Subject: Bench cell for sorting small flat parts

Hello,

We supply small electronics workshops, where people still set flat parts into trays by hand. Please design us a benchtop delta robot cell with two vibrating feeders, complete with its controls. We expect to sell 150 a year.

It must handle two kinds of part at once, 5 to 25 mm at their widest and up to 5 g. Each feeder needs a flat picking area of at least 170 x 140 mm. One kind is used up quickly, so the cell should hold at least 1.5 litres of it and refill that feeder itself. Each part has its underside checked and then goes into our tray, 150 x 66 x 6 mm with ten pockets 27 mm square. Its angle in the pocket doesn't matter. We need a part every 1.5 seconds, repeating within 0.1 mm. Some users will fit their own gripper, 0.5 kg with its part, on three M4 screws on a 40 mm circle. Our suction nozzles have an M5 thread.

The bench gives 850 mm of width, 650 mm of depth and 1,050 mm of height. The cell may weigh 90 kg and is carried to its place by hand. The operator sits in front and must also reach in from both sides. There is 220 V with 1.5 kW to spare, and air at 0.2 to 0.5 MPa on a G1/4 port. The rooms are dry and reach 35 °C.

Users put their own guard round the cell. Its two-channel contact, and an emergency stop, must halt the robot and then cut its power.

We can pay 19,000 euros a cell. You are machine builders with your own sheet-metal and machine shop. At this volume we won't pay for moulds or casting patterns, and we know that you have only two fitters.

Kind regards

---

## What 1.5 seconds asks of the arms

One cycle goes from a feeder to the underside check (about 190 mm), on to the tray (210 mm) and back (270 mm), with four vertical strokes of 50 mm. At 20 m/s², a move takes 2√(s/a), so these sum to about 1.0 s. That leaves 0.5 s for the picture, suction and release.

The heaviest case is the 0.5 kg gripper. With about 0.26 kg of platform and half of the forearms it makes 0.95 kg, and 0.95 × (9.8 + 20) = 28 N. The other load cases are carrying the cell and shaking the feeders.

## Fitting two feeders and a tray under one robot

One behind the other, two feeders 280 mm long and the 123 mm column would take 683 mm of depth, more than the bench has. I set them side by side, each 192 mm wide. A strip in front of them holds the upward camera, a reject bin and the nest for the customer's tray, all on a base 526 mm long.

The farthest pocket is then 232 mm from the robot's axis. Upper arms of 155 mm and forearms of 365 mm reach it with the steepest arm about 70° down, of 85° allowed. The forearms lean at most asin(232/365) = 40° sideways, and their joints allow 48°.

The top camera looks down through the middle of the robot. Its 6 mm lens sits about 340 mm above the parts and sees roughly 430 × 320 mm, enough for both lit plates. The forearms cross part of this view, so a whole plate may need two pictures from different poses. That is to be tested.

## A frame that leaves three sides open

A four-post portal would fit the bench, but its front posts would stand where the operator works. I choose a C-frame, with a hollow column at the back and 588 mm free between deck and beam.

Stiffness matters more than strength. Each side of the column is a closed box of 2 and 3 mm sheet. Both together have I of about 3.4 × 10⁶ mm⁴, slots ignored, so 30 N at shoulder height bends the column by Fh³/3EI, about 0.002 mm. The joints and flat panels will give more than that, so gussets brace the corners.

A cabinet beside the frame would close one side. It goes on top of the beam, which also keeps the motor leads short. The screen hangs on its front.

The price and the ban on patterns rule out a cast frame. S235 sheet is laser cut, folded, welded and powder coated. Welding pulls the sheet out of flat, so the 8 mm robot pad is cut over size and faced after it is welded to the beam.

## Carrying 79 kg

People lift the cell by two milled aluminium ledges. The far one reaches 135 mm, so it is the worse case. If it took the whole 775 N near its edge, the lever to the side plate would be 125 mm. Its three M6 screws sit 11 mm below the edge on which it pivots, so each pulls 775 × 125 / 11 / 3 = 2.9 kN. A class 8.8 screw holds about 11 kN. A bar behind each side plate leads the moment into two ribs. The bent handles only steady the cell.

## Drives and joints with little play

If one arm took all 28 N at its full length, it would need 28 × 0.155 = 4.3 N m, and turning the arm and its motor's rotor, about 0.011 kg m² at 129 rad/s², adds about 1.4 N m. A 200 W servo with a 20:1 planetary reducer gives 12 N m rated and 35 N m peak. The factor of two is for slanted forearms. At 900°/s the elbow moves at 2.4 m/s.

The reducer has one arcminute of play, which is 0.045 mm at the elbow. Its angular contact pair carries the arm directly. At peak torque the elbow load is 35 / 0.155 = 226 N. The arm, pocketed from 14 mm 6061 bar, then sees about 14 MPa at the start of its pocket.

For the twelve forearm joints, universal joints with small bearings would be costly and would add play. I use polished 15 mm stainless balls in turned acetal cups. Springs between each pair of forearms hold the cups on and keep the carbon tubes from twirling. The joints have no seals.

## Spreading the parts

An eccentric motor shakes a tray in one fixed way. Four voice coils under each tray can lift it together to flip the parts, or tip it to walk them along. They give 40 N on about 1.5 kg, or 27 m/s², enough to make parts jump. Four springs carry the tray.

The trays are milled from natural acetal, because a mould is excluded. Their 4 mm floor lets the backlight through, and an 8 mm cove keeps parts away from the walls so that the nozzle's flange clears them.

The fast-moving part sits in a bin of about 2.1 litres. It runs onto a vibrating trough that ends over a bay in the near tray, and a gate sets the flow. The far feeder is filled by hand.

## Making 150 a year

Cabinet walls are folded from DC01, and feeder pans from 5052 aluminium. Drive brackets, arms and platform are milled from 6061 in few set-ups. Small round pieces are turned. Vent covers and the reject bin are printed. Motors, reducers, drives, cameras, coils and air units are bought, which saves the two fitters' time.

## Leads, hose and heat

Motor leads go straight up through the robot pad into the cabinet. Feeder and lower camera leads run through the hollow column. The 4 mm vacuum tube follows one arm, with a free bow at the shoulder and a loop at the elbow.

The cabinet makes about 145 W of heat. Through filter and hoods I expect the two 60 mm fans to move 9 l/s, so the air warms by about 14 K if the steel walls shed no heat. In each feeder the backlight has a three-pole plug that doesn't fit the coils' two-pole sockets.

## Assembly and service

The frame is welded and coated first. Then come hopper, feeders, camera and nest. The robot is built as a unit on its carrier plate and bolted under the beam with three M8 screws. The wired mounting plate and the cabinet follow. Later, the lid, the rear cover and a hatch in each feeder give access, and the air filter pulls off with its magnetic rim.

## Check against the brief

- **Size:** met, 770 mm wide, 567 mm deep over stop button and rear cover screws, 950 mm high. That leaves 83 mm of the bench's depth for the plugs at the back.
- **Mass:** met. The pieces add up to about 79 kg, which is over my own aim of 75 kg, so the first cell must be weighed.
- **Carrying by hand:** missed. The ledges' screws are strong enough, though the bar and side plate behind them have still to be worked out, but two people would each lift almost 40 kg. Four must carry it, about 20 kg each, on two poles fixed under the ledges from front to back, with the bench clear of the wall until they are drawn out. The poles' size and their fixing to the ledges have still to be worked out, and whether so tall a cell rides steadily on them has to be tried.
- **Picking area:** met, 194 × 154 mm flat in the smaller tray.
- **Store and refill:** met in volume, 2.1 litres. How evenly the trough refills the tray is to be tested.
- **Customer's tray and underside check:** met for reach, with the farthest pocket at 232 mm. The nest gives the tray only 0.2 mm of play, so the buyer must still name the tray's tolerance. The lower camera sees a part from about 55 mm, and its lens focuses from 50 mm. Whether the picture shows the faults that matter is to be tested on the buyer's parts.
- **A part every 1.5 s, within 0.1 mm:** both to be tested. The cups are turned 0.12 mm wider than the balls, and the springs must take that up.
- **Gripper and nozzle:** met for M4 on 40 mm, and M5. The drives have torque enough for 0.5 kg. Whether the springs keep the cups seated at 20 m/s² is to be tested.
- **Part size and 5 g:** missed for parts narrower than 5 mm, as told below. The fitted cup's 3.8 mm mouth at 0.5 bar holds 0.57 N, and lifting needs 0.15 N. The grip in sideways moves, and at 0.2 MPa supply, is to be tested.
- **Access from three sides:** met. The front is free, and each side is open over 403 mm before the column, less the corner gussets.
- **Power:** met, about 1.0 kW with all drives at rated load.
- **Air port:** met, G1/4.
- **35 °C room:** to be tested, with up to 49 °C expected inside. The drives, supplies and computer must be ordered for that, which their order texts don't say yet.
- **Stop:** button and guard both act on a two-channel relay that halts the drives and cuts torque 0.2 s later. To be tested.
- **Price:** not costed. Welded sheet, bought drives and no moulds or patterns serve it, but pieces and hours must be priced against the 19,000 euros before release.
- **Two fitters:** not shown. The hours they need for each of 150 cells a year have still to be worked out.

Some weak spots stay open. The nozzle can't turn a part, and parts narrower than 5 mm need a smaller cup. Parts 5 mm at their widest can be that narrow, so one with a 2 mm mouth, for the same spigot, comes in the box. At 0.5 bar it holds only 0.16 N, hardly more than the 0.15 N for lifting 5 g, so whether it holds 5 g has to be tested. Sideways at 20 m/s², with friction of 0.5, such a part would need 0.25 N and slip. The controller must carry it at 10 m/s² at most, which adds about 0.17 s to the cycle. Parts narrower than its mouth can't be held, so I must ask the buyer how narrow theirs get and whether they need another gripper. The cell has no bridging plug, which would let it run without a guard, so the user must fit a guard: with the guard's socket empty the relay stays open, and even a first trial needs the guard. The open ball joints will wear, and an endurance run must show how long they keep within 0.1 mm. Full lift and full tip can't be combined: at the coils they add up to 2.5 mm, and a coil moves only 1.5 mm each way. The forearms pass the bin by an estimated 7 mm, still to be tried. Only the controller keeps the three shoulders in a safe combination. On the input and output board some unlike leads share a plug size, so they must be checked when wired. The brake leads, and the relay's lead that feeds them, have plugs of 3.96 mm pitch and all others there 2.5 mm, or a swap could keep a brake open after a stop.

## Too heavy for two

The model that follows lacks the poles, and that holds up its release.

design.py (build123d, millimetres) builds the pieces and their assembly, and ends with product, the parts list, where each made piece names the folder of its shop programs. Its other words: bodies: what moves as one, the first standing still; joins: how the copies of a body hold; joints: a tree, each at 0 in the pose drawn; loops: pins that close a linkage; couples: gears, screws, belts and cables; springs: their two ends; cables: drawn only; order: each copy with the way it comes from, and how far; show: about six seconds of the product at work; yearly: how many are made in a year; spec: the ratings, loads, sizes and flows of such a product; drives: what moves each axis; tools: tool points with their payload; unit: two parts of one bought reducer or screw. Part 1 of 4:

FILE: design.py
"""Bench delta robot cell: welded C-frame, three-arm delta robot, two vibrating feeders, two cameras and a control cabinet."""

import math
from functools import cache

from build123d import *


# ---------------------------------------------------------------- sizes
# Standard threads (ISO 261, ISO 273) and self-clinching parts
PITCH = {3: 0.5, 4: 0.7, 5: 0.8, 6: 1, 8: 1.25, 10: 1.5, 12: 1.75}
CLEAR = {3: 3.4, 4: 4.5, 5: 5.5, 6: 6.6, 8: 9}
COUNTERBORE = {3: (6.5, 3.5), 4: (8, 4.5), 5: (9.5, 5.5), 6: (11, 7), 8: (15, 9)}
LOOSE = {4: 5, 5: 6.5}  # holes that meet nuts in a weldment
CLINCH_HOLE, POST_HOLE = {3: 4.2, 4: 5.4, 5: 6.4}, 7.1
LEAD_IN = 0.5

# Frame
THIN, SHEET, PLATE, SLAB = 1.2, 2, 3, 8
HALF_WIDTH = 250
INNER = HALF_WIDTH - PLATE
BASE_LENGTH, BASE_BOTTOM, DECK_Z = 526, 8, 56
COLUMN_DEPTH, UPRIGHT_Y = 123, 180
BEAM_LENGTH, BEAM_BOTTOM, BEAM_TOP = 450, 644, 692
MID_Z = (DECK_Z + BEAM_BOTTOM) / 2
WALL_X = 115  # back of the low wall between the uprights
SIDE_SLOTS, SIDE_SLOT_WIDTH = [(73, 460, 52), (89, 86, 40)], 17
DUCT_X, DUCT_Y, DUCT = 66, 212, (80, 28)  # cable ways through deck and beam
DUCT_Z, DUCT_HOLE, RIB_WAY, WAY_CORNER = 104, 16, (44, 22), 10
BASE_RIBS, BEAM_RIBS = (120, 310), (238, 426)
RIB_HEIGHT, RIB_HOLES = BEAM_TOP - BEAM_BOTTOM - 2 * PLATE, (-DUCT_Y, -110, 0, 110, DUCT_Y)
GUSSET = 6
FOOT_D, FOOT_PAD, FOOT_PLATE = 46, 1.5, (48, 38, 12)
FEET = [(x, side * (INNER - FOOT_PLATE[1] / 2)) for x in (SHEET + FOOT_PLATE[0] / 2, BASE_LENGTH - PLATE - FOOT_PLATE[0] / 2) for side in (-1, 1)]
LEDGE_X, LEDGE_THICK, LEDGE_REACH = (75, 411), 19, 72  # the cell is carried by its ledges; the handles only steady it
FAR_LEDGE_REACH = 135
LEDGE_BAR = (BASE_RIBS[0] + PLATE, BASE_RIBS[1])  # behind each side plate, it leads the ledge's moment into both ribs
LEDGE_SCREWS = [(sum(LEDGE_BAR) / 2 + 72 * i, DECK_Z - 11) for i in (-1, 0, 1)]
HANDLE_X, HANDLE_SPAN, HANDLE_BAR, HANDLE_BEND, HANDLE_LEAN, HANDLE_LEG = 61, 100, 8, 12, 70, 16
HANDLE_FLAT = (1.96 * HANDLE_BAR, 0.4 * HANDLE_BAR, 14)
HANDLE_SCREWS = [(HANDLE_X + side * HANDLE_SPAN / 2, MID_Z) for side in (-1, 1)]
COVER_Z, COVER_HALF, COVER_POST = (114, 450), 242, 8
COVER_DEPTH = COVER_POST - SHEET + THIN
COVER_SCREWS = [(y, z) for y in (-165, 0, 165) for z in (COVER_Z[0] + 12, COVER_Z[1] - 12)]

# Cabinet and screen
CABINET_TOP, CREASE_X, CABINET_FRONT = 936, 442, 460
CHEEK = CABINET_FRONT - CREASE_X
PANEL_X = CABINET_FRONT - THIN
FLANGE = 24
LID_SCREWS = [(31 + 100 * i, side * (HALF_WIDTH - 12)) for side in (-1, 1) for i in range(5)]
LID_FRONT_SCREWS = [(PANEL_X - 12, side * 150) for side in (-1, 1)]
CABINET_SCREWS = [(x, side * 214) for side in (-1, 1) for x in (135, 275, 415)]
VENT_X, VENT_Z, VENT = 347, 813, (66, 85, 9)
FAN, FAN_DEPTH, FAN_PITCH = 60, 25, 50  # both fans blow out
FAN_SCREWS = [(a * FAN_PITCH / 2, b * FAN_PITCH / 2) for a in (-1, 1) for b in (-1, 1)]
INTAKE_AT, INTAKE_SLOT, INTAKE_PITCH, INTAKE_COUNT, INTAKE_MAT = (0, 762), (4, 44), (10, 50), (36, 2), (390, 124, 3)  # cooling air enters behind the rail
INTAKE_RIM = (12, 1.5)  # a magnetic strip round the filter, so that it comes off for cleaning
INLET_Y, INLET_Z, INLET, INLET_PITCH = 158, 870, (48, 28), 60  # IEC 60320 C14 with isolator
REAR_SOCKETS, SOCKET_HOLE = {"Guard socket": (10, INLET_Z), "Line socket": (-30, INLET_Z), "Network socket": (-70, INLET_Z)}, 12.3  # IEC 61076-2-101, M12
SCREEN_X, SCREEN_Z, SCREEN_HALF, SCREEN_CORNER = (479, 523), (672, 950), 195, 28
SCREEN_WALL, SCREEN_FACE, SCREEN_EDGE, SPACER_PLATE, SPACER_HALF = 3, 4, 6, 3, 189
SCREEN_HOLLOW, INSERT_HOLE = (348, 262), 5
HEEL_X, HEEL_TOP = BEAM_LENGTH + 0.5, BEAM_TOP - 0.5
SCREEN_SCREWS = [(side * 182, z) for side in (-1, 1) for z in (715, 885)]
SCREEN_WINDOW = (346, 703, 929)  # width, bottom and top of the room behind the screen
MONITOR_Z, MONITOR, MONITOR_BODY = 787, (345, 210, 5), (318, 190, 32)
GLASS = (310, 175)
MONITOR_SCREWS = [(side * 166, dz) for side in (-1, 1) for dz in (-50, 50)]
STOP_Y, RESET_Y, BUTTON_Z, BUTTON_HOLE = -158, -95, 914, 22.4  # IEC 60947-5-1, 22 mm
POINTER_X, POINTER_Y, POINTER_D, POINTER_Z, POINTER_LENGTH = 462, 140, 15, 600, 62
POINTER_SEAT, POINTER_WAY, POINTER_LEAD_X = POINTER_D + 0.1, 6, POINTER_X + 3
POINTER_MOUNT, POINTER_SCREW_Z, POINTER_SCREW_Y = (24, 36, 30), 660, 12.5
FRONT_WAYS = {"stop": (STOP_Y, BUTTON_Z), "reset": (RESET_Y, BUTTON_Z), "screen": (0, 865), "pointer": (POINTER_Y, 780)}
FRONT_WAY_D = 20

MOUNT_X, MOUNT_HALF, MOUNT_Z = (15, 430), 192, BEAM_TOP + PLATE
MOUNT_SCREWS = [(x, side * 183) for x in (25, 420) for side in (-1, 1)]
RAIL_X, RAIL_LENGTH, RAIL_HEIGHT, RAIL_SCREWS = 78, 360, 7.5, (-170, 0, 170)  # EN 60715 TH35
RAIL_Z = MOUNT_Z + RAIL_HEIGHT
BREAKER_Y, MAINS_STRIP_Y, CONTACTOR_Y, RELAY_Y, SUPPLY_Y, DC_STRIP_Y = 158, 108, 52, 10, (-36, -91), -150
BREAKER, STRIP, CONTACTOR, RELAY, SUPPLY = (82, 36, 70), (56, 52, 42), (77, 45, 80), (100, 23, 112), (120, 40, 110)
AMPLIFIER, AMPLIFIER_GAP = (130, 40, 130), 25  # the cooling air runs along them
AMPLIFIERS = [(208, 25 + (AMPLIFIER[1] + AMPLIFIER_GAP) * i) for i in range(3)]
COMPUTER_AT, COMPUTER = (213, -100), (120, 150, 60)
FILTER_AT, FILTER = (345, 135), (44, 70, 36)
TAB = 7  # a unit's fixing holes lie this far beyond its ends
IO_AT, IO_BOARD, IO_HOLES = (355, -133), (110, 80), (100, 70)
IO_SOCKETS = {"supply": (-33, -31), "safety": (-19, -31), "bus": (-4, -31), "hopper": (11, -31), "light": (23, -31), "pointer": (35, -31),
              "brake 1": (-37, 31), "brake 2": (-25, 31), "brake 3": (-13, 31), "valves": (1, 31), "vacuum": (17, 31), "pressure": (33, 31), "release": (-49, 14), "line": (49, 0)}
BOARD, BOARD_CORNER, STANDOFF, SOCKET = 1.6, 2, 10, 7
EARTH_STUD, CABINET_STUD, FRAME_STUD, LID_STUD = (298, 170), (100, 840), (DUCT_X, 237), (240, 190)

# Delta robot
ROBOT_X, SHOULDER_Z, SHOULDER_R = 330, 535, 60
HEADINGS = [195 + 120 * i for i in range(3)]
UPPER_ARM, FOREARM, PAIR, WRIST_R = 155, 365, 70, 42
SHOULDER_RANGE, RATIO = (-35, 85), 20  # degrees below the horizontal
PLATFORM_AT = Vector(362, -185, 226)
PAD_R, PAD_Z = 84, BEAM_BOTTOM - SLAB
CARRIER_THICK, WING_X, WING_Y = 20, (135, 213), (112, 150)
CARRIER_Z = PAD_Z - CARRIER_THICK
CARRIER_BOLT, CARRIER_DOWEL, CABLE_WAY, CABLE_WAY_D, CAMERA_WAY_D = (62, -30), (68, -10), (50, 43), 24, 26  # outward and along each shoulder
DOWEL_PLAY, DOWEL_SLOT = 0.02, 2  # of each pair of dowels one slips into a hole, the other into a slot that is this much longer
BRACKET_T, BRACKET_HALF, BRACKET_CORNER, NECK = (9, 29), 36, 9, 52
BRACKET_MID = sum(BRACKET_T) / 2
NECK_SCREWS, NECK_DOWELS, TIE_SCREW = [(r, BRACKET_MID) for r in (40, 60)], [(r, BRACKET_MID) for r in (30, 69)], (47, BRACKET_MID)
TIE_Z, TIE_BORE = SHOULDER_Z - BRACKET_HALF, 41  # the top camera comes out through the tie plate
BUMPER, BUMPER_CORE, BUMPER_STUD = (24, 12), 12, (8, 8)  # urethane tyres on steel pins
BUMPER_AT, LOW_BUMPER_R = (24, -55), 32  # they meet the arm within 2 degrees beyond its range
ZERO_PIN_R = 31
SERVO, SERVO_PILOT, SERVO_CIRCLE = 60, 50, 70  # 60 mm servo frame: 50 pilot, four holes on a 70 circle
SERVO_SEAT = SERVO_PILOT + 0.02
SERVO_HOLES = [(SERVO_CIRCLE / 2 * math.cos(a), SERVO_CIRCLE / 2 * math.sin(a)) for a in (math.radians(45 + 90 * i) for i in range(4))]
MOTOR_T, MOTOR_FLANGE, MOTOR_SHAFT = 84, 7, (14, 30)  # along the shoulder from the arm's middle; the frame's shaft is 14 x 30
MOTOR_END, ENCODER_END = MOTOR_T + 74, MOTOR_T + 90
ARM_THICK, HUB_R, TIP_R, ARM_WALL, ARM_POCKET = 14, 22, 9, 3, 10
FLANGE_PILOT, FLANGE_CIRCLE = 12, 24
FLANGE_HOLES = [(FLANGE_CIRCLE / 2 * math.cos(a), FLANGE_CIRCLE / 2 * math.sin(a)) for a in (math.radians(30 + 60 * i) for i in range(6))]
PIN_SEAT, PIN_END, PIN_COLLAR, PRESS, BOND = 10, 9.5, 12, 0.035, 0.04
BALL_D, BALL_NECK, BALL_FILLET, BALL_REACH, BALL_SPIGOT, BALL_SEAT, SMALL_LEAD_IN = 15, 7, 1, 13, 2, 2.5, 0.3
BALL_SOCKET, BALL_BORES = BALL_NECK + 0.03, (4.2, 7.3)
PIN_HALF = PAIR / 2 - BALL_REACH
EYE_D, EYE_THICK, EYE_SHANK, EYE_LENGTH, EYE_EDGE, EYE_THREAD = 26, 10, 12, 26, 0.6, 10
EYE_SEAT, EYE_WINDOW, EYE_SHOULDER, EYE_LEAD_IN = 20, 17, 3.5, 1
LINER_PRESS, LINER_PLAY, LINER_LIP = 0.06, 0.12, 1.2  # the press takes up part of the play; the cup reaches this far past the ball's middle, and lets it tilt 48 degrees
LINER_SKIRT, LINER_SEAT = 19.5, 2.5  # the cup is tight in its eye over this length only, so that its lip can spread over the ball
JAM_NUT, SLEEVE_AT = (10, 6, 3), EYE_LENGTH + 6
SLEEVE_D, SLEEVE_STUD, SLEEVE_NOSE, NOSE_D, SLEEVE_CUP, TUBE_GRIP = 17, 14, 10, 10, 22, 19
TUBE_D, TUBE_BORE, TUBE_SEAT, TUBE_PLAY = 14, 12, 14.2, 1  # the end play lets the bonding jig set each forearm's length
TUBE_START = SLEEVE_AT + SLEEVE_NOSE + SLEEVE_CUP - TUBE_GRIP + TUBE_PLAY
ANCHOR_AT, ANCHOR_D, ANCHOR_HEAD, ANCHOR_EYE, ANCHOR_REACH = SLEEVE_AT + 4, 4, (6, 1.5), 2, 10  # each pin points at the other forearm, so the spring keeps both from twirling
SPRING_D, SPRING_WIRE, SPRING_LENGTH = 8, 1, PAIR - 2 * ANCHOR_REACH
PLATFORM_THICK, PLATFORM_WAIST = 14, 34
TOOL_CIRCLE, TOOL_DOWEL_R = 40, 28  # three M4 and two 4 mm dowel holes take a gripper
HOLDER_D, HOLDER_LENGTH, HOLDER_THREAD, NOZZLE_LENGTH, CUP_LENGTH = 14, 19, 15, 13, 4
NOZZLE_STUD, NOZZLE_BORES, HOLDER_FLATS = 7, (1.5, 2), (12, 8)
NOZZLE_SEAL, SEAL_SEAT = (5, 1), (7.5, 0.8)  # O-ring, squeezed by a fifth
TIP = PLATFORM_THICK / 2 + HOLDER_LENGTH + NOZZLE_LENGTH + CUP_LENGTH
HOSE_D, CLIP_AT, HOSE_TIES = 4, (79, 91), (105, FOREARM - 90)
HOSE_BOW = (76, 52, 100)  # in the shoulder's frame: the tube hangs free from the ejector to its first clip, with slack for the arm's whole swing
HOSE_LOOP = 20  # at the elbow the tube passes between cross pin and spring, and stands this far off the spring's pin
CAMERA, CAMERA_LENGTH, CAMERA_PITCH, CAMERA_HOLE_Z, LENS_D, LENS_LENGTH = 29, 30, 20, 24, 27, 26  # 29 mm camera with C mount
CAMERA_PLUG = (10, 22, 28)  # USB3 Vision Micro-B with locking screws
TOP_CAMERA_Z, POST = TIE_Z + 2 + CAMERA_LENGTH, (12, 30)  # the lens's focus and iris rings stand below the tie plate
POST_SCREWS = [(-CAMERA / 2 - POST[0] / 2, side * 9) for side in (-1, 1)]
VALVE_PLATE_X, VALVE_PLATE_Z, VALVE_PLATE_SCREWS = (115, WING_X[1]), 500, (150, 198)
AIR_UNITS = {"Valve block": (161, 585, 76, 26, 19), "Ejector": (164, 548, 40, 16, 17)}  # x, z and size
AIR_LUGS, MANIFOLD_HOLES = {"Valve block": (1,), "Ejector": (-1, 1)}, [(-33, side * 3.5) for side in (-1, 1)]  # two screws through the plate hold the block's back, a lug its front
AIR_SWITCHES, AIR_SWITCH = [(155, 514), (194, 514)], (20, 22, 28)

# Feeders
FEEDER_X, FEEDER_Y, FEEDER = 283, 99, (280, 192)
PLINTH, PAN_HEIGHT, STROKE, TIPPING, FRAME_THICK = (256, 168, 12), 50, 1.5, 0.6, 8
PAN_Z = DECK_Z + PLINTH[2]
FRAME_Z = PAN_Z + PAN_HEIGHT + 3
TRAY_Z, TRAY_HEIGHT, TRAY_FLOOR, TRAY_RIM = FRAME_Z + FRAME_THICK, 28, 4, 15
LIT, LIT_X, LIGHT_THICK = (210, 170), 20, 4
LIGHT_SEAT, LIGHT_PAD, LIGHT_PAD_Y, KEY_WAY = LIGHT_THICK + 1, (180, 8, 1.5), 52, 10  # foam, squeezed by a third, holds the backlight against the tray
SHORT_TRAY = LIT[0] + 2 * TRAY_RIM
TRAY_EDGE, TRAY_COVE = 7, 8  # the cove keeps parts so far from the walls that the nozzle's flange clears them
BAY, BAY_WALL = (22, 136), 4  # the long tray's loading bay, under the hopper's lip
SHORT_TRAY_SCREWS = [(FEEDER[0] / 2 - TRAY_EDGE, 0), (FEEDER[0] / 2 - SHORT_TRAY + TRAY_EDGE, 0)]
LONG_TRAY_SCREWS = [SHORT_TRAY_SCREWS[0], *((TRAY_EDGE - FEEDER[0] / 2, side * (FEEDER[1] / 2 - 6)) for side in (-1, 1))]
FEEDER_SCREWS = [(x, y) for x in (-60, 60) for y in (-74, 74)]
COIL_X, COIL_SPAN = 0, (200, 124)  # coils and springs stand evenly round the trays' centre of mass
COILS, COIL_D, COIL_HEIGHT, COIL_ROD = [(COIL_X + a * COIL_SPAN[0] / 2, b * COIL_SPAN[1] / 2) for a in (-1, 1) for b in (-1, 1)], 36, 29, 8
COIL_GAP, COIL_RECESS = 0.5, 14  # the coils have no guides: the tray floats on its springs, with this much air round each rod
COIL_TOP = PAN_Z + SHEET + COIL_HEIGHT
TRAY_SPRING_D, TRAY_SPRING_WIRE = 16, 1.2
COIL_BOARD, COIL_BOARD_HOLES = (104, 80), (94, 70)
COIL_SOCKETS = {"coil 1": (-31, -32), "coil 2": (-31, 32), "coil 3": (31, -32), "coil 4": (31, 32), "supply": (-42, 0), "light": (44, 0)}
PANEL, PANEL_Z, PANEL_SOCKET, PANEL_SCREWS = (225, 27), DUCT_Z, -74, [(-35, -6), (51, -6), (105, -6)]
PANEL_PORTS, PANEL_LIP, PANEL_TAB = [(7, 2, 10), (76, 0, 13)], 10, (-60, 26, 5)
HATCH, HATCH_Z, HATCH_WAY, HATCH_SCREWS = (160, 36), PAN_Z + 28, (116, 22), (-70, 70)  # the way to the coil board, in each feeder's front
PLUG_OUT = 15
FEEDER_LEAD_Y = FEEDER_Y + FEEDER[1] / 2 + PLUG_OUT

HOPPER_Y, VIBRATOR_X, VIBRATOR = -FEEDER_Y, 60, (90, 56, 108)
VIBRATOR_FOOT, VIBRATOR_SCREWS, TROUGH_SCREWS = (86, 5), [(a * 35, b * 36) for a in (-1, 1) for b in (-1, 1)], (-36, 0, 36)
TROUGH_X, TROUGH_WIDTH, TROUGH_HEIGHT, TROUGH_Z = (-1, 130), 126, 64, DECK_Z + VIBRATOR[2]  # the lip ends behind all that the wrist sweeps
TROUGH_LIP = (50, 26)  # over this length the sides fall to this height
BIN_GAP, BIN_WIDTH, BIN_HEIGHT, BIN_FRONT_X, BIN_LEAN, BIN_SHEET = 50, 118, 214, 70, 10, 1.5
BIN_Z = TROUGH_Z + SHEET + BIN_GAP
BIN_SCREWS = [(y, z) for y in (-40, 40) for z in (104, 189)]
GATE, GATE_TRAVEL, GATE_DROP, GATE_SCREWS = (118, 64), 44, 14, [(-35, 12), (35, 12)]  # it sets the gap over the trough from 7 to 50

# Upward camera, reject bin and placing nest
EYE_AT, STAND, STAND_FOOT = (494, -112), (30, 16, 72), (48, 10)
STAND_Y = -CAMERA / 2 - STAND[1] / 2
LOW_CAMERA_Z, STAND_SCREWS, LIGHT_PLATE_SCREWS, STAND_WAIST, FOCUS_SCREW_Z = 16, (-17, 17), (-8, 8), 14, 58
EYE_WAY, EYE_WAY_Y, LIGHT_LEAD_Y = (32, 40), 10, 23  # the camera's plug and the light's lead pass the deck
RING_D, RING_BORE, RING_HEIGHT, RING_SCREWS = 74, 30, 24, (-26, 26)
REJECT_AT, REJECT, REJECT_SCREWS = (491, -28), (58, 60, 72), (-15, 15)
REJECT_FLOOR, REJECT_SEAT = 6, (7.6, 4.4)  # it stands over two screw heads, and lifts off to be emptied
NEST_AT, NEST, NEST_SEAT, NEST_PLAY, NEST_POST = (486, 100), (76, 160, 8), 3, 0.2, (10, 70)  # it holds a tray at the height of the plates, so the wrist clears their rims
NEST_SCREWS, NEST_Z = [(x, y) for x in (-20, 20) for y in (-60, 60)], DECK_Z + NEST_POST[1]
PLACING_TRAY, PLACING_CORNER, POCKET, POCKET_PITCH, POCKET_COUNT = (66, 150, 6), 6, (27, 27, 3), 29, (2, 5)  # the user's tray
PLACING_Z = NEST_Z + NEST[2] - NEST_SEAT

# Fittings on the near upright
CONTROLLER_X, CONTROLLER_Z, CONTROLLER_BACK, CONTROLLER_BOX = 54, 584, (55, 108), (55, 78, 135)
CONTROLLER_SCREWS = [(a * 22, b * 49) for a in (-1, 1) for b in (-1, 1)]
REGULATOR_X, REGULATOR_OUT, REGULATOR_Z, PORT_Z, ELBOW_X = 56, 27, 207, 172, 28
REGULATOR_SCREWS, AIR_HOLE = [(-12, 16), (12, 16)], 9

# ---------------------------------------------------------------- helpers
FRONT, BACK, FAR, NEAR, UP, DOWN = (Vector(v) for v in ((1, 0, 0), (-1, 0, 0), (0, 1, 0), (0, -1, 0), (0, 0, 1), (0, 0, -1)))
STANDING = (Align.CENTER, Align.CENTER, Align.MIN)
CUT = Mode.SUBTRACT


def aimed(spot, way):
    """A place whose z points along way."""
    return Location(Plane(Vector(spot), z_dir=way))


def corners(size):
    return [(a * size[0] / 2, b * size[1] / 2) for a in (-1, 1) for b in (-1, 1)]


def turned(spot, angle):
    x, y, _ = Vector(spot).rotate(Axis.Z, angle)
    return x, y


def round_the_robot(*spots):
    """Spots given outward and along one shoulder, for all three."""
    return [turned(spot, heading) for heading in HEADINGS for spot in spots]


def outline(points, mode=Mode.ADD):
    """Adds a polygon of (x, y) or (x, y, corner radius) to the sketch."""
    area = sum(a[0] * b[1] - a[1] * b[0] for a, b in zip(points, points[1:] + points[:1]))
    points = points if area > 0 else points[::-1]
    face = Face(Wire.make_polygon([p[:2] for p in points]))
    for p in points:
        if len(p) > 2 and p[2]:
            face = face.fillet_2d(p[2], [face.vertices().sort_by_distance((*p[:2], 0))[0]])
    add(face, mode=mode)


def folded(plane, path, sheet, start, end):
    """Adds sheet that lies left of path, bent at an inner radius of one thickness, from start to end along the plane's normal."""
    ways = [(Vector(b) - Vector(a)).normalized() for a, b in zip(path, path[1:])]
    right, left = [], []
    for point, a, b in zip(path, ways[:1] + ways, ways + ways[-1:]):
        turn = round(a.cross(b).Z, 6)
        inner = Vector(point) + UP.cross(a + b) * (sheet / (1 + a.dot(b)))
        right.append((*point, sheet * (2 if turn > 0 else 1 if turn else 0)))
        left.append((inner.X, inner.Y, sheet * (1 if turn > 0 else 2 if turn else 0)))
    with BuildSketch(plane.offset(start)) as section:
        outline(right + left[::-1])
    extrude(section.sketch, end - start, dir=plane.z_dir)


def spun(profile, at=Location(), mode=Mode.ADD):
    """Adds a (radius, z) profile, revolved about z."""
    with BuildSketch(Plane(at * Plane.XZ.location)) as section:
        outline(profile)
    revolve(section.sketch, Axis(at), mode=mode)


def block(x, y, z, mode=Mode.ADD):
    with Locations((min(x), min(y), min(z))):
        Box(*(abs(b - a) for a, b in (x, y, z)), align=(Align.MIN,) * 3, mode=mode)


def pad(plane, centre, size, height, radius=0, mode=Mode.ADD):
    """Adds or cuts a rectangle with rounded corners, from the plane along its normal."""
    with BuildSketch(plane) as section:
        with Locations(centre):
            RectangleRounded(*size, radius) if radius else Rectangle(*size)
    extrude(section.sketch, height, dir=plane.z_dir, mode=mode)


def peg(spots, way, d, length, mode=Mode.ADD):
    with Locations(*(aimed(spot, way) for spot in spots)):
        Cylinder(d / 2, length, align=STANDING, mode=mode)


def bore(spots, way, d, depth, lead=0):
    """Holes from the spots along way, with a lead-in chamfer."""
    peg(spots, way, d, depth, CUT)
    if lead:
        with Locations(*(aimed(spot, way) for spot in spots)):
            Cone(d / 2 + lead, d / 2, lead, align=STANDING, mode=CUT)


def dowel_seats(spots, way, d, depth):
    """A hole for the first dowel, and for the second a slot that points at it."""
    first, second = (Vector(spot) for spot in spots)
    bore([first], way, d + DOWEL_PLAY, depth, LEAD_IN)
    for more, deep, slope in ((0, depth, 0), (2 * LEAD_IN, LEAD_IN, 45)):
        with BuildSketch(Plane(second, second - first, way)) as section:
            SlotCenterToCenter(DOWEL_SLOT, d + DOWEL_PLAY + more)
        extrude(section.sketch, deep, taper=slope, mode=CUT)


def tap(spots, way, m, depth):
    """Blind tapped holes: the thread, and three pitches of core hole beyond it."""
    bore(spots, way, m, depth)
    bore(spots, way, round(m - PITCH[m], 1), depth + 3 * PITCH[m])


def counterbore(spots, way, m, depth):
    bore(spots, way, CLEAR[m], depth)
    bore(spots, way, *COUNTERBORE[m])


def countersink(spots, way, m, depth):
    bore(spots, way, CLEAR[m], depth, lead=(2.26 * m - CLEAR[m]) / 2)


def level(spots, z):
    return [(x, y, z) for x, y in spots]


def sideways(spots, y):
    return [(x, y, z) for x, z in spots]


def frontways(spots, x):
    return [(x, y, z) for y, z in spots]


def moved(spots, dx, dy):
    return [(x + dx, y + dy) for x, y in spots]


def tabs(size):
    return [(0, side * (size[1] / 2 + TAB)) for side in (-1, 1)]


FEEDERS = [(FEEDER_X, side * FEEDER_Y) for side in (-1, 1)]
UNIT_SCREWS = [spot for at, size in [*((at, AMPLIFIER) for at in AMPLIFIERS), (COMPUTER_AT, COMPUTER), (FILTER_AT, FILTER)] for spot in moved(tabs(size), *at)]
MANIFOLD_SCREWS = moved(MANIFOLD_HOLES, *AIR_UNITS["Valve block"][:2])
AIR_SCREWS = [(x + side * (size[0] / 2 + 4), z) for name, (x, z, *size) in AIR_UNITS.items() for side in AIR_LUGS[name]] + [(x + side * 14, z + side * 5) for x, z in AIR_SWITCHES for side in (-1, 1)]
LENGTHWAYS = Plane.YZ  # its sketches are (y, z), and run toward the front
CROSSWAYS = Plane.XZ  # its sketches are (x, z), and run toward the near side


# ---------------------------------------------------------------- welded frame
def side_plate(near):
    with BuildPart() as plate:
        with BuildSketch(CROSSWAYS):
            outline([(0, BASE_BOTTOM, 2), (BASE_LENGTH, BASE_BOTTOM, 2), (BASE_LENGTH, DECK_Z, 2 * PLATE), (COLUMN_DEPTH, DECK_Z, 2),
                     (COLUMN_DEPTH, BEAM_BOTTOM, 2), (BEAM_LENGTH, BEAM_BOTTOM, 2 * PLATE), (BEAM_LENGTH, BEAM_TOP, 2), (0, BEAM_TOP, 2)])
            for x, z, length in SIDE_SLOTS:
                with Locations((x, z)):
                    SlotOverall(length, SIDE_SLOT_WIDTH, rotation=90, mode=CUT)
        extrude(amount=PLATE)
        bore(sideways(HANDLE_SCREWS, 0), NEAR, CLINCH_HOLE[5], PLATE)
        bore(sideways(LEDGE_SCREWS, 0), NEAR, CLEAR[6], PLATE)
        if near:
            bore(sideways(moved(CONTROLLER_SCREWS, CONTROLLER_X, CONTROLLER_Z) + moved(REGULATOR_SCREWS, REGULATOR_X, REGULATOR_Z), 0), NEAR, CLINCH_HOLE[4], PLATE)
            bore([(CONTROLLER_X, 0, CONTROLLER_Z)], NEAR, 34, PLATE)  # the controller's leads
            bore([(REGULATOR_X + ELBOW_X, 0, PORT_Z)], NEAR, AIR_HOLE, PLATE)  # air tube
    return plate.part


def make_near_side_plate():
    return side_plate(True)


def make_far_side_plate():
    return side_plate(False)


def ducts(z):
    for side in (-1, 1):
        pad(Plane.XY.offset(z), (DUCT_X, side * DUCT_Y), DUCT, PLATE, WAY_CORNER, CUT)


def make_deck():
    with BuildPart() as deck:
        folded(CROSSWAYS, [(BASE_LENGTH, BASE_BOTTOM), (BASE_LENGTH, DECK_Z), (SHEET, DECK_Z)], PLATE, -INNER, INNER)
        ducts(DECK_Z - PLATE)
        bore(level([spot for at in FEEDERS for spot in moved(FEEDER_SCREWS, *at)] + moved(VIBRATOR_SCREWS, VIBRATOR_X, HOPPER_Y), DECK_Z), DOWN, CLINCH_HOLE[5], PLATE)
        bore(level(moved([(x, STAND_Y) for x in STAND_SCREWS], *EYE_AT), DECK_Z), DOWN, CLEAR[4], PLATE)
        bore(level(moved([(x, 0) for x in REJECT_SCREWS], *REJECT_AT), DECK_Z), DOWN, CLINCH_HOLE[4], PLATE)
        bore(level(moved(NEST_SCREWS, *NEST_AT), DECK_Z), DOWN, CLEAR[5], PLATE)
        pad(Plane.XY.offset(DECK_Z), (EYE_AT[0], EYE_AT[1] + EYE_WAY_Y), EYE_WAY, -PLATE, WAY_CORNER, CUT)
    return deck.part


def make_rear_wall():
    low, high, half = COVER_Z[0] + 24, COVER_Z[1] - 24, UPRIGHT_Y - 10
    with BuildPart() as wall:
        block((0, SHEET), (-INNER, INNER), (BASE_BOTTOM, BEAM_TOP))
        for near, far, top in ((-half, HOPPER_Y + 70, BIN_Z + 74), (HOPPER_Y + 90, half, high)):  # service openings
            pad(LENGTHWAYS, ((near + far) / 2, (low + top) / 2), (far - near, top - low), SHEET, 15, CUT)
        bore(frontways(COVER_SCREWS, 0), FRONT, POST_HOLE, SHEET)
        bore(frontways(moved(BIN_SCREWS, HOPPER_Y, BIN_Z), 0), FRONT, CLEAR[4], SHEET)
    return wall.part


def upright(side):
    """The inner wall and front of one upright."""
    plan = [(COLUMN_DEPTH, side * INNER), (COLUMN_DEPTH, side * UPRIGHT_Y), (SHEET, side * UPRIGHT_Y)]
    with BuildPart() as wall:
        folded(Plane.XY, plan[::-side], SHEET, DECK_Z, BEAM_BOTTOM)
        bore([(COLUMN_DEPTH, side * FEEDER_LEAD_Y, DUCT_Z)], BACK, DUCT_HOLE, SHEET)
        if side < 0:
            bore([(VIBRATOR_X, -UPRIGHT_Y, DUCT_Z)], NEAR, DUCT_HOLE, SHEET)  # the vibrator's lead
    return wall.part


def make_near_upright():
    return upright(-1)


def make_far_upright():
    return upright(1)


def make_front_wall():
    with BuildPart() as wall:
        block((0, SHEET), (-UPRIGHT_Y, UPRIGHT_Y), (DECK_Z, MID_Z))
        pad(LENGTHWAYS, (HOPPER_Y, TROUGH_Z + TROUGH_HEIGHT / 2 + 2), (TROUGH_WIDTH + 12, TROUGH_HEIGHT + 16), SHEET, 4, CUT)  # the trough, and the key's way to the gate
    return wall.part


def make_rib():
    with BuildPart() as rib:
        block((0, PLATE), (-INNER, INNER), (0, RIB_HEIGHT))
        for y in RIB_HOLES:
            pad(LENGTHWAYS, (y, RIB_HEIGHT / 2), RIB_WAY, PLATE, WAY_CORNER, CUT)
    return rib.part


def make_ledge_bar():
    with BuildPart() as bar:
        block(LEDGE_BAR, (-GUSSET / 2, GUSSET / 2), (DECK_Z - PLATE - RIB_HEIGHT, DECK_Z - PLATE))
        bore(sideways(LEDGE_SCREWS, GUSSET / 2), NEAR, CLEAR[6], GUSSET)
    return bar.part


AIR_WAY = (sum(WING_X) / 2, WING_Y[1] + 13)


def make_beam_floor():
    with BuildPart() as floor:
        folded(CROSSWAYS, [(SHEET, BEAM_BOTTOM), (BEAM_LENGTH, BEAM_BOTTOM), (BEAM_LENGTH, BEAM_TOP - PLATE)], PLATE, -INNER, INNER)
        ducts(BEAM_BOTTOM)
        bore([(ROBOT_X, 0, BEAM_BOTTOM)], UP, 2 * PAD_R - 10, PLATE)
        pad(Plane.XY.offset(BEAM_BOTTOM), (AIR_WAY[0], AIR_WAY[1] + 2), (70, 26), PLATE, 8, CUT)
        bore([(BEAM_LENGTH, POINTER_Y + side * POINTER_SCREW_Y, POINTER_SCREW_Z) for side in (-1, 1)], BACK, 3, PLATE)
    return floor.part


def make_beam_top():
    with BuildPart() as top:
        block((SHEET, BEAM_LENGTH), (-INNER, INNER), (0, PLATE))
        pad(Plane.XY, (sum(MOUNT_X) / 2, 0), (MOUNT_X[1] - MOUNT_X[0] - 34, 2 * MOUNT_HALF - 4), PLATE, 12, CUT)
        ducts(0)
        bore(level(CABINET_SCREWS + MOUNT_SCREWS, 0), UP, CLINCH_HOLE[5], PLATE)
        bore(level([FRAME_STUD], 0), UP, 4, PLATE)
    return top.part


def make_robot_pad():
    """Its underside, on z = 0, is milled once it is welded to the beam."""
    with BuildPart() as disc:
        Cylinder(PAD_R, SLAB, align=STANDING)
        bore([(0, 0, 0)], UP, CAMERA_WAY_D, SLAB)
        bore(level(round_the_robot(CABLE_WAY), 0), UP, CABLE_WAY_D, SLAB)
        bore(level(round_the_robot(CARRIER_BOLT), 0), UP, 8, SLAB)
        dowel_seats(level(round_the_robot(CARRIER_DOWEL)[:2], 0), UP, 6, SLAB)
    return disc.part


def make_upper_gusset():
    with BuildPart() as gusset:
        with BuildSketch(CROSSWAYS):
            outline([(0, 0), (82, 0), (82, -24, 8), (27, -48, 55), (4, -250, 2), (0, -250)])
        extrude(amount=GUSSET / 2, both=True)
    return gusset.part


def make_lower_gusset():
    with BuildPart() as gusset:
        with BuildSketch(CROSSWAYS):
            outline([(0, 0), (100, 0), (100, 15, 8), (32, 37, 25), (14, 109, 8), (0, 109)])
        extrude(amount=GUSSET / 2, both=True)
    return gusset.part


def make_foot_plate():
    with BuildPart() as plate:
        pad(Plane.XY, (0, 0), FOOT_PLATE[:2], FOOT_PLATE[2], 4)
        bore([(0, 0, 0)], UP, 8, FOOT_PLATE[2])
    return plate.part


# ---------------------------------------------------------------- on the frame
FOOT_STUD, FOOT_HEIGHT = 12, BASE_BOTTOM - FOOT_PAD


def make_foot():
    r = FOOT_D / 2
    with BuildPart() as foot:
        spun([(0, -FOOT_HEIGHT), (r - 1.5, -FOOT_HEIGHT), (r, 1.5 - FOOT_HEIGHT), (r, -0.5), (r - 0.5, 0), (3.1, 0), (3.1, 3), (4, 3), (4, FOOT_STUD - 1), (3, FOOT_STUD), (0, FOOT_STUD)])
    return foot.part


def ledge(reach, side):
    """Its root lies on y = 0 and its top on z = 0."""
    back, front = LEDGE_X
    slant = 30 * reach / LEDGE_REACH
    with BuildPart() as shelf:
        with BuildSketch():
            outline([(back, 0), (back, side * reach, 15), (front - slant, side * reach, 12), (front, 0, 0.5)])
        extrude(amount=-LEDGE_THICK)
        with BuildSketch(Plane.XY.offset(-LEDGE_THICK)):  # lightening pocket
            outline([(back + 7, side * 24, 9), (back + 7, side * (reach - 7), 9), (front - slant - 5, side * (reach - 7), 9), (front - 18, side * 24, 9)])
        extrude(amount=LEDGE_THICK - 5, mode=CUT)
        tap([(x, 0, z - DECK_Z) for x, z in LEDGE_SCREWS], FAR * side, 6, 15)
    return shelf.part


def make_near_ledge():
    return ledge(LEDGE_REACH, -1)


def make_far_ledge():
    return ledge(FAR_LEDGE_REACH, 1)


HANDLE_TAPER = 1.2 * HANDLE_BAR
HANDLE_RISE = HANDLE_FLAT[2] + HANDLE_TAPER + 1  # straight from each end to its first bend


def make_handle():
    """Its flattened ends lie on y = 0, their holes at z = 0."""
    wide, thick, long = HANDLE_FLAT
    lean, half, r = math.radians(HANDLE_LEAN), HANDLE_SPAN / 2, HANDLE_BAR / 2
    tangent = HANDLE_BEND * math.tan(lean / 2)
    root, knee, leg = long / 2 + HANDLE_TAPER, HANDLE_RISE - long / 2 + tangent, tangent + HANDLE_LEG + HANDLE_BEND
    grip = (-r - leg * math.sin(lean), knee + leg * math.cos(lean))
    with BuildPart() as handle:
        with BuildLine():
            FilletPolyline((-half, -r, root), (-half, -r, knee), (-half, *grip), (half, *grip), (half, -r, knee), (half, -r, root), radius=HANDLE_BEND)
        with BuildSketch(Plane((-half, -r, root))):
            Circle(r)
        sweep()
        for x in (-half, half):
            block((x - wide / 2, x + wide / 2), (-thick, 0), (-long / 2, long / 2))
            with BuildSketch(Plane((x, -thick / 2, long / 2))):
                Rectangle(wide, thick)
            with BuildSketch(Plane((x, -r, root))):
                Circle(r)
            loft(ruled=True)
        bore([(-half, 0, 0), (half, 0, 0)], NEAR, CLEAR[5], thick)
    return handle.part


def make_rear_cover():
    (low, high), edge = COVER_Z, 2 * THIN + 0.6
    with BuildPart() as cover:
        folded(CROSSWAYS, [(0, high), (-COVER_DEPTH, high), (-COVER_DEPTH, low), (0, low)], THIN, edge - COVER_HALF, COVER_HALF - edge)
        folded(Plane.XY, [(0, COVER_HALF), (-COVER_DEPTH, COVER_HALF), (-COVER_DEPTH, -COVER_HALF), (0, -COVER_HALF)], THIN, low + edge, high - edge)
        bore(frontways(COVER_SCREWS, -COVER_DEPTH), FRONT, CLEAR[4], THIN)
    return cover.part


def make_regulator_bracket():
    """Its shelf lies on z = 0, its back on y = 0."""
    with BuildPart() as bracket:
        folded(LENGTHWAYS, [(-REGULATOR_OUT - 20, 0), (0, 0), (0, 24)], PLATE, -21, 21)
        bore([(0, -REGULATOR_OUT, 0)], UP, 30.5, PLATE)
        bore(sideways(REGULATOR_SCREWS, 0), NEAR, CLEAR[4], PLATE)
    return bracket.part


def make_pointer_mount():
    deep, wide, high = POINTER_MOUNT
    with BuildPart() as mount:
        pad(Plane.XY.offset(10 - high), (deep / 2, 0), (deep, wide), high, 3)
        bore([(POINTER_X - BEAM_LENGTH, 0, 10)], DOWN, POINTER_SEAT, high, LEAD_IN)
        bore([(deep, side * POINTER_SCREW_Y, 0) for side in (-1, 1)], BACK, CLEAR[3], deep)
        bore([(deep, 0, -10)], BACK, 3, deep / 2)
    return mount.part


# ---------------------------------------------------------------- cabinet and screen
def cabinet_side(side):
    low, high, wall = BEAM_TOP, CABINET_TOP, side * HALF_WIDTH
    plan = [(0, wall - side * 22), (0, wall), (CREASE_X, wall), (CABINET_FRONT, wall - side * CHEEK), (CABINET_FRONT, wall - side * (CHEEK + 20))]
    top = [(wall - side * FLANGE, high), (wall, high), (wall, high - 10)]
    bottom = [(wall, low + 10), (wall, low), (wall - side * 46, low)]
    with BuildPart() as shell:
        folded(Plane.XY, plan[::-side], THIN, low, high)
        for path, start, z in ((top, 20, high), (bottom, DUCT_X + DUCT[0] / 2 + 10, low)):
            block((start - 1.5, CREASE_X - 2.5), (wall - 2, wall + 2), (z - 3.5, z + 3.5), CUT)  # bend reliefs
            folded(LENGTHWAYS, path[::-side], THIN, start, CREASE_X - 4)
        bore(level([s for s in LID_SCREWS if s[1] * side > 0], high), DOWN, CLINCH_HOLE[4], THIN)
        bore(level([s for s in CABINET_SCREWS if s[1] * side > 0], low), UP, LOOSE[5], THIN)
        bore([(VENT_X, wall, VENT_Z)], NEAR * side, FAN - 4, THIN)
        bore(sideways(moved(FAN_SCREWS, VENT_X, VENT_Z), wall), NEAR * side, 4.2, THIN)
    return shell.part


def make_near_cabinet_side():
    return cabinet_side(-1)


def make_far_cabinet_side():
    return cabinet_side(1)


def make_cabinet_front():
    with BuildPart() as front:
        folded(CROSSWAYS, [(-FLANGE, BEAM_TOP), (0, BEAM_TOP), (0, CABINET_TOP), (-FLANGE, CABINET_TOP)], THIN, -200, 200)
        block((-THIN, 0), (CHEEK + 4 - HALF_WIDTH, HALF_WIDTH - CHEEK - 4), (BEAM_TOP + 3.5, CABINET_TOP - 3.5))
        bore(frontways(FRONT_WAYS.values(), 0), BACK, FRONT_WAY_D, THIN)
        bore(frontways(SCREEN_SCREWS, 0), BACK, CLEAR[4], THIN)
        bore(level(moved(LID_FRONT_SCREWS, -PANEL_X, 0), CABINET_TOP), DOWN, CLINCH_HOLE[4], THIN)
    return front.part


INLET_SCREWS = [(INLET_Y + side * INLET_PITCH / 2, INLET_Z) for side in (-1, 1)]


def make_cabinet_rear():
    with BuildPart() as rear:
        folded(CROSSWAYS, [(12, CABINET_TOP), (0, CABINET_TOP), (0, BEAM_TOP), (12, BEAM_TOP)], THIN, -220, 220)
        block((0, THIN), (6 - HALF_WIDTH, HALF_WIDTH - 6), (BEAM_TOP + 3.5, CABINET_TOP - 3.5))
        pad(LENGTHWAYS, (INLET_Y, INLET_Z), (INLET[0] + 0.6, INLET[1] + 0.6), THIN, 1, CUT)
        bore(frontways(INLET_SCREWS, 0), FRONT, CLINCH_HOLE[3], THIN)
        bore(frontways([CABINET_STUD], 0), FRONT, 4, THIN)
        bore(frontways(REAR_SOCKETS.values(), 0), FRONT, SOCKET_HOLE, THIN)
        with BuildSketch(LENGTHWAYS):
            with Locations(INTAKE_AT), GridLocations(*INTAKE_PITCH, *INTAKE_COUNT):
                SlotOverall(INTAKE_SLOT[1], INTAKE_SLOT[0], rotation=90)
        extrude(amount=THIN, mode=CUT)
    return rear.part


def make_lid():
    with BuildPart() as lid:
        with BuildSketch():
            half = [(0, HALF_WIDTH, 2.5), (CREASE_X, HALF_WIDTH, 2.5), (CABINET_FRONT, HALF_WIDTH - CHEEK, 2.5), (CABINET_FRONT, 205, 0.5), (PANEL_X - 0.4, 203, 0.5)]
            outline(half + [(x, -y, r) for x, y, r in half[::-1]])
        extrude(amount=THIN)
        bore(level(LID_SCREWS + LID_FRONT_SCREWS, 0), UP, LOOSE[4], THIN)
        bore(level([LID_STUD], 0), UP, 4, THIN)  # a flush earth stud
    return lid.part


def make_vent_cover():
    """A hood that is open below and at both ends; its rim lies on z = 0."""
    wide, high, deep = VENT
    with BuildPart() as hood:
        pad(Plane.XY, (0, 0), (wide, high), deep, 3)
        chamfer(hood.edges().group_by(Axis.Z)[-1], 0.5)
        pad(Plane.XY, (0, 0), (wide - 3.6, high - 3.6), deep - 1.6, 1.2, CUT)
        block((8 - wide / 2, wide / 2 - 8), (-high / 2, 4 - high / 2), (0, deep - 1.6), CUT)
        block((-wide / 2, wide / 2), (8 - high / 2, high / 2 - 8), (0, deep - 1.6), CUT)
        peg(level(FAN_SCREWS, 0), UP, 8, deep - 1)
        bore(level(FAN_SCREWS, 0), UP, 2.2, deep - 2)
    return hood.part


SCREEN_MID, SCREEN_SIZE = (0, sum(SCREEN_Z) / 2), (2 * SCREEN_HALF, SCREEN_Z[1] - SCREEN_Z[0])


def make_screen_spacer():
    """The collar behind the screen, with the flange that shuts the housing's back; that flange's back lies on x = 0."""
    depth, inset = SCREEN_X[0] - PANEL_X, SCREEN_WALL + 0.3
    low, high = SCREEN_Z[0] + 4, CABINET_TOP + THIN
    wide, sill, lintel = SCREEN_WINDOW
    with BuildPart() as spacer:
        pad(LENGTHWAYS, (0, (low + high) / 2), (2 * SPACER_HALF, high - low), HEEL_X - SCREEN_X[0], 24)
        block((-depth, -2 * depth), (-HALF_WIDTH, HALF_WIDTH), (HEEL_TOP, high), CUT)  # leaves a heel against the beam's nose
        pad(LENGTHWAYS, SCREEN_MID, [v - 2 * inset for v in SCREEN_SIZE], SPACER_PLATE, SCREEN_CORNER - inset)
        pad(LENGTHWAYS.offset(SPACER_PLATE), (0, (sill + lintel) / 2), (wide, lintel - sill), -2 * depth, 8, CUT)
        bore(frontways(SCREEN_SCREWS, SPACER_PLATE), BACK, CLEAR[4], depth + SPACER_PLATE)
        bore([(POINTER_LEAD_X - SCREEN_X[0], POINTER_Y, low)], UP, POINTER_WAY, 40)  # the pointer's lead
    return spacer.part

def make_screen_housing():
    """Its rim lies on x = 0."""
    depth = SCREEN_X[1] - SCREEN_X[0]
    with BuildPart() as housing:
        pad(LENGTHWAYS, SCREEN_MID, SCREEN_SIZE, depth, SCREEN_CORNER)
        fillet(housing.edges().group_by(Axis.X)[-1], SCREEN_EDGE)
        pad(LENGTHWAYS, SCREEN_MID, [v - 2 * SCREEN_WALL for v in SCREEN_SIZE], SPACER_PLATE, SCREEN_CORNER - SCREEN_WALL, CUT)
        pad(LENGTHWAYS, SCREEN_MID, SCREEN_HOLLOW, depth - SCREEN_FACE, 10, CUT)
        bore(frontways(SCREEN_SCREWS, SPACER_PLATE), FRONT, INSERT_HOLE, 10)
        pad(LENGTHWAYS.offset(depth), (0, MONITOR_Z), (MONITOR_BODY[0] + 1, MONITOR_BODY[1] + 1), -SCREEN_FACE, 7, CUT)
        bore(frontways(moved(MONITOR_SCREWS, 0, MONITOR_Z), depth), BACK, CLEAR[3], SCREEN_FACE)
        bore([(depth, y, BUTTON_Z) for y in (STOP_Y, RESET_Y)], BACK, BUTTON_HOLE, SCREEN_FACE)
    return housing.part


def make_mounting_plate():
    with BuildPart() as plate:
        pad(Plane.XY, (sum(MOUNT_X) / 2, 0), (MOUNT_X[1] - MOUNT_X[0], 2 * MOUNT_HALF), PLATE, 4)
        pad(Plane.XY, (ROBOT_X + 15, 2), (136, 148), PLATE, 15, CUT)  # the robot's leads
        bore(level(MOUNT_SCREWS, 0), UP, CLEAR[5], PLATE)
        bore(level(UNIT_SCREWS + [(RAIL_X, y) for y in RAIL_SCREWS], 0), UP, CLINCH_HOLE[4], PLATE)
        bore(level([EARTH_STUD], 0), UP, 4, PLATE)
        bore(level(moved(corners(IO_HOLES), *IO_AT), 0), UP, CLINCH_HOLE[3], PLATE)
    return plate.part


def bare_board(size, holes):
    with BuildPart() as board:
        pad(Plane.XY, (0, 0), size, BOARD, BOARD_CORNER)
        bore(level(corners(holes), 0), UP, 3.2, BOARD)
    return board.part


def make_io_board():
    return bare_board(IO_BOARD, IO_HOLES)


def make_coil_board():
    return bare_board(COIL_BOARD, COIL_BOARD_HOLES)


# ---------------------------------------------------------------- delta robot
VALVE_PLATE_TOP = [(x, WING_Y[1] - SLAB / 2) for x in VALVE_PLATE_SCREWS]


def make_carrier_plate():
    """Its underside lies on z = 0, the robot's centre at the origin."""
    back, front = (x - ROBOT_X for x in WING_X)
    flank = turned((PAD_R, 0), 225)
    with BuildPart() as plate:
        with BuildSketch():
            Circle(PAD_R)
            outline([(0, 0), turned((PAD_R, 0), 60), (front + 15, WING_Y[1] + 2, 20), (back, WING_Y[1] + 2, 6), (back, WING_Y[0], 20), flank])
        extrude(amount=CARRIER_THICK)
        with BuildSketch(Plane.XY.offset(CARRIER_THICK)):  # lightening pocket
            outline([(back + 8, WING_Y[1] - 16, 9), (back + 8, WING_Y[0] + 2, 20), (-86, -12, 9), (-68, 66, 30), (-22, 92, 9), (front + 20, WING_Y[1] - 16, 20)])
        extrude(amount=5 - CARRIER_THICK, mode=CUT)
        bore([(0, 0, 0)], UP, CAMERA_WAY_D, CARRIER_THICK)
        bore(level(round_the_robot(CABLE_WAY), 0), UP, CABLE_WAY_D, CARRIER_THICK)
        counterbore(level(round_the_robot(CARRIER_BOLT), 0), UP, 8, CARRIER_THICK)
        bore(level(round_the_robot(CARRIER_DOWEL)[:2], CARRIER_THICK), DOWN, 6, 10, LEAD_IN)
        counterbore(level(round_the_robot(*NECK_SCREWS), CARRIER_THICK), DOWN, 6, CARRIER_THICK)
        bore(level(round_the_robot(*NECK_DOWELS), 0), UP, 4, 8, LEAD_IN)
        counterbore(level(moved(VALVE_PLATE_TOP, -ROBOT_X, 0), CARRIER_THICK), DOWN, 3, CARRIER_THICK)
        counterbore(level(POST_SCREWS, CARRIER_THICK), DOWN, 5, CARRIER_THICK)
    return plate.part


def make_drive_bracket():
    """In the shoulder's frame: x outward, y down, z along the axis."""
    near, far = BRACKET_T
    h, c, top = BRACKET_HALF, BRACKET_HALF - BRACKET_CORNER, SHOULDER_Z - CARRIER_Z
    with BuildPart() as bracket:
        with BuildSketch(Plane.XY.offset(near)):
            outline([(-h, top, 1), (NECK - h, top, 1), (h, top + 2 * h - NECK, 12), (h, c, 2), (c, h, 2), (-c, h, 2), (-h, c, 2)])
        extrude(amount=far - near)
        bore([(0, 0, far)], DOWN, SERVO_SEAT, far - near, LEAD_IN)
        counterbore(level(SERVO_HOLES, near), UP, 5, far - near)
        tap([(*BUMPER_AT, near)], UP, BUMPER_STUD[0], BUMPER_STUD[1] + 2)
        bore([(ZERO_PIN_R, 0, near)], UP, 4, 10, LEAD_IN)  # zeroing pin
        tap([(r - SHOULDER_R, top, t) for r, t in NECK_SCREWS], FAR, 6, 14)
        dowel_seats([(r - SHOULDER_R, top, t) for r, t in NECK_DOWELS], FAR, 4, 8)
        tap([(TIE_SCREW[0] - SHOULDER_R, h, TIE_SCREW[1])], NEAR, 4, 7.5)
    return bracket.part


def make_tie_plate():
    """Ties the three brackets together round the lens; its top lies on z = 0."""
    with BuildPart() as plate:
        with BuildSketch():
            lobe = [(LOW_BUMPER_R + 8, -10, 4), (LOW_BUMPER_R + 8, 10, 4), (TIE_SCREW[0] + 9, 10, 4), (TIE_SCREW[0] + 9, BRACKET_T[1], 4)]
            outline([(*turned(p[:2], heading), p[2]) for heading in HEADINGS for p in lobe])
            Circle(TIE_BORE / 2, mode=CUT)
        extrude(amount=-SLAB)
        bore(level(round_the_robot(TIE_SCREW), 0), DOWN, CLEAR[4], SLAB)
        bore(level(round_the_robot((LOW_BUMPER_R, 0)), 0), DOWN, BUMPER_STUD[0], SLAB)
    return plate.part


def make_camera_post():
    """It hangs under z = 0, the camera's axis on the origin."""
    holes, back = TOP_CAMERA_Z - CAMERA_HOLE_Z - CARRIER_Z, -CAMERA / 2 - POST[0]
    with BuildPart() as post:
        block((back, -CAMERA / 2), (-POST[1] / 2, POST[1] / 2), (holes - 6, 0))
        tap(level(POST_SCREWS, 0), DOWN, 5, 13)
        counterbore([(back, side * CAMERA_PITCH / 2, holes) for side in (-1, 1)], FRONT, 3, POST[0])
    return post.part


def make_valve_plate():
    """Its far face lies on y = 0."""
    back, front = VALVE_PLATE_X
    with BuildPart() as plate:
        with BuildSketch(CROSSWAYS):
            outline([(back, CARRIER_Z), (back, VALVE_PLATE_Z, 6), (front, VALVE_PLATE_Z, 6), (front, CARRIER_Z)])
        extrude(amount=SLAB)
        tap([(x, -SLAB / 2, CARRIER_Z) for x in VALVE_PLATE_SCREWS], DOWN, 3, 10)
        bore(sideways(AIR_SCREWS, 0), NEAR, 3, SLAB)
        bore(sideways(MANIFOLD_SCREWS, 0), NEAR, CLEAR[3], SLAB)
    return plate.part


def taper(x0, r0, x1, r1):
    """Adds two circles on the x axis, and the tangents between them, to the sketch."""
    s = (r0 - r1) / (x1 - x0)
    c = math.sqrt(1 - s * s)
    for x, r in ((x0, r0), (x1, r1)):
        with Locations((x, 0)):
            Circle(r)
    outline([(x0 + r0 * s, -r0 * c), (x1 + r1 * s, -r1 * c), (x1 + r1 * s, r1 * c), (x0 + r0 * s, r0 * c)])


def make_upper_arm():
    half = ARM_THICK / 2
    width_at = lambda x: HUB_R + (TIP_R - HUB_R) * x / UPPER_ARM
    start, end = ZERO_PIN_R + 23, UPPER_ARM - 18
    with BuildPart() as arm:
        with BuildSketch():
            taper(0, HUB_R, UPPER_ARM, TIP_R)
        extrude(amount=half, both=True)
        with BuildSketch(Plane.XY.offset(-half)):
            taper(start, width_at(start) - ARM_WALL, end, width_at(end) - ARM_WALL)
        extrude(amount=ARM_POCKET, mode=CUT)
        bore([(0, 0, half)], DOWN, FLANGE_PILOT, ARM_THICK, LEAD_IN)
        bore([(UPPER_ARM, 0, -half)], UP, PIN_SEAT, ARM_THICK, LEAD_IN)
        counterbore(level(FLANGE_HOLES, -half), UP, 4, ARM_THICK)
        bore([(FLANGE_CIRCLE / 2, 0, half)], DOWN, 3, 6, LEAD_IN)
        bore([(ZERO_PIN_R, 0, -half)], UP, 4, ARM_THICK, LEAD_IN)  # zeroing pin
    return arm.part


PIN_THREAD = 12


def make_cross_pin():
    half, seat, end = ARM_THICK / 2, (PIN_SEAT + PRESS) / 2, PIN_END / 2
    with BuildPart() as pin:
        spun([(0, -PIN_HALF), (end - 0.3, -PIN_HALF), (end, 0.3 - PIN_HALF), (end, -half - 4), (PIN_COLLAR / 2, -half - 2.5), (PIN_COLLAR / 2, -half), (seat, -half),
              (seat, half), (end, half + 2), (end, PIN_HALF - 0.3), (end - 0.3, PIN_HALF), (0, PIN_HALF)])
        for way in (UP, DOWN):
            bore([way * -PIN_HALF], way, BALL_SOCKET, BALL_SPIGOT, SMALL_LEAD_IN)
            tap([way * -PIN_HALF], way, 4, PIN_THREAD)
    return pin.part


def make_rod_end_ball():
    """Its centre lies at the origin, its neck below."""
    r, end = BALL_NECK / 2, -BALL_REACH - BALL_SPIGOT
    with BuildPart() as ball:
        with BuildSketch(CROSSWAYS) as section:
            Circle(BALL_D / 2)
            outline([(0, 0), (r, 0), (r, end + SMALL_LEAD_IN), (r - SMALL_LEAD_IN, end), (0, end)])
            Rectangle(BALL_D, -2 * end, align=(Align.MIN, Align.CENTER), mode=Mode.INTERSECT)
            fillet(section.vertices().sort_by_distance((r, -BALL_D / 2, 0))[0], BALL_FILLET)
        revolve(axis=Axis.Z)
        bore([(0, 0, BALL_SEAT)], DOWN, BALL_BORES[0], BALL_SEAT - end)
        bore([(0, 0, BALL_SEAT)], UP, BALL_BORES[1], BALL_D)
    return ball.part


def make_rod_end():
    """The eye's axis is z, its shank runs along x; the ball enters from below."""
    half = EYE_THICK / 2
    with BuildPart() as eye:
        with BuildSketch() as plan:
            Circle(EYE_D / 2)
            outline([(0, -EYE_SHANK / 2), (EYE_LENGTH, -EYE_SHANK / 2, 1), (EYE_LENGTH, EYE_SHANK / 2, 1), (0, EYE_SHANK / 2)])
            fillet(plan.vertices().filter_by_position(Axis.X, 0, EYE_D / 2), 5)
        extrude(amount=half, both=True)
        chamfer(eye.edges().group_by(Axis.Z)[0] + eye.edges().group_by(Axis.Z)[-1], EYE_EDGE)
        bore([(0, 0, -half)], UP, EYE_SEAT, half + EYE_SHOULDER, EYE_LEAD_IN)
        bore([(0, 0, -half)], UP, EYE_WINDOW, EYE_THICK)
        tap([(EYE_LENGTH, 0, 0)], BACK, 6, EYE_THREAD)
    return eye.part


def make_ball_cup():
    """The eye's liner, which the springs hold on the ball; the ball's centre lies at the origin."""
    r, seat, nose, mouth = (BALL_D + LINER_PLAY) / 2, (EYE_SEAT + LINER_PRESS) / 2, EYE_WINDOW / 2 - 0.1, -LINER_LIP - LEAD_IN
    lip, skirt, step = math.sqrt(r**2 - LINER_LIP**2), LINER_SKIRT / 2, EYE_SHOULDER - LINER_SEAT
    with BuildPart() as cup:
        spun([(0, -LINER_LIP), (lip, -LINER_LIP), (lip + LEAD_IN, mouth), (skirt, mouth), (skirt, step), (seat, step),
              (seat, EYE_SHOULDER), (nose, EYE_SHOULDER), (nose, EYE_THICK / 2), (0, EYE_THICK / 2)])
        Sphere(r, mode=CUT)
    return cup.part
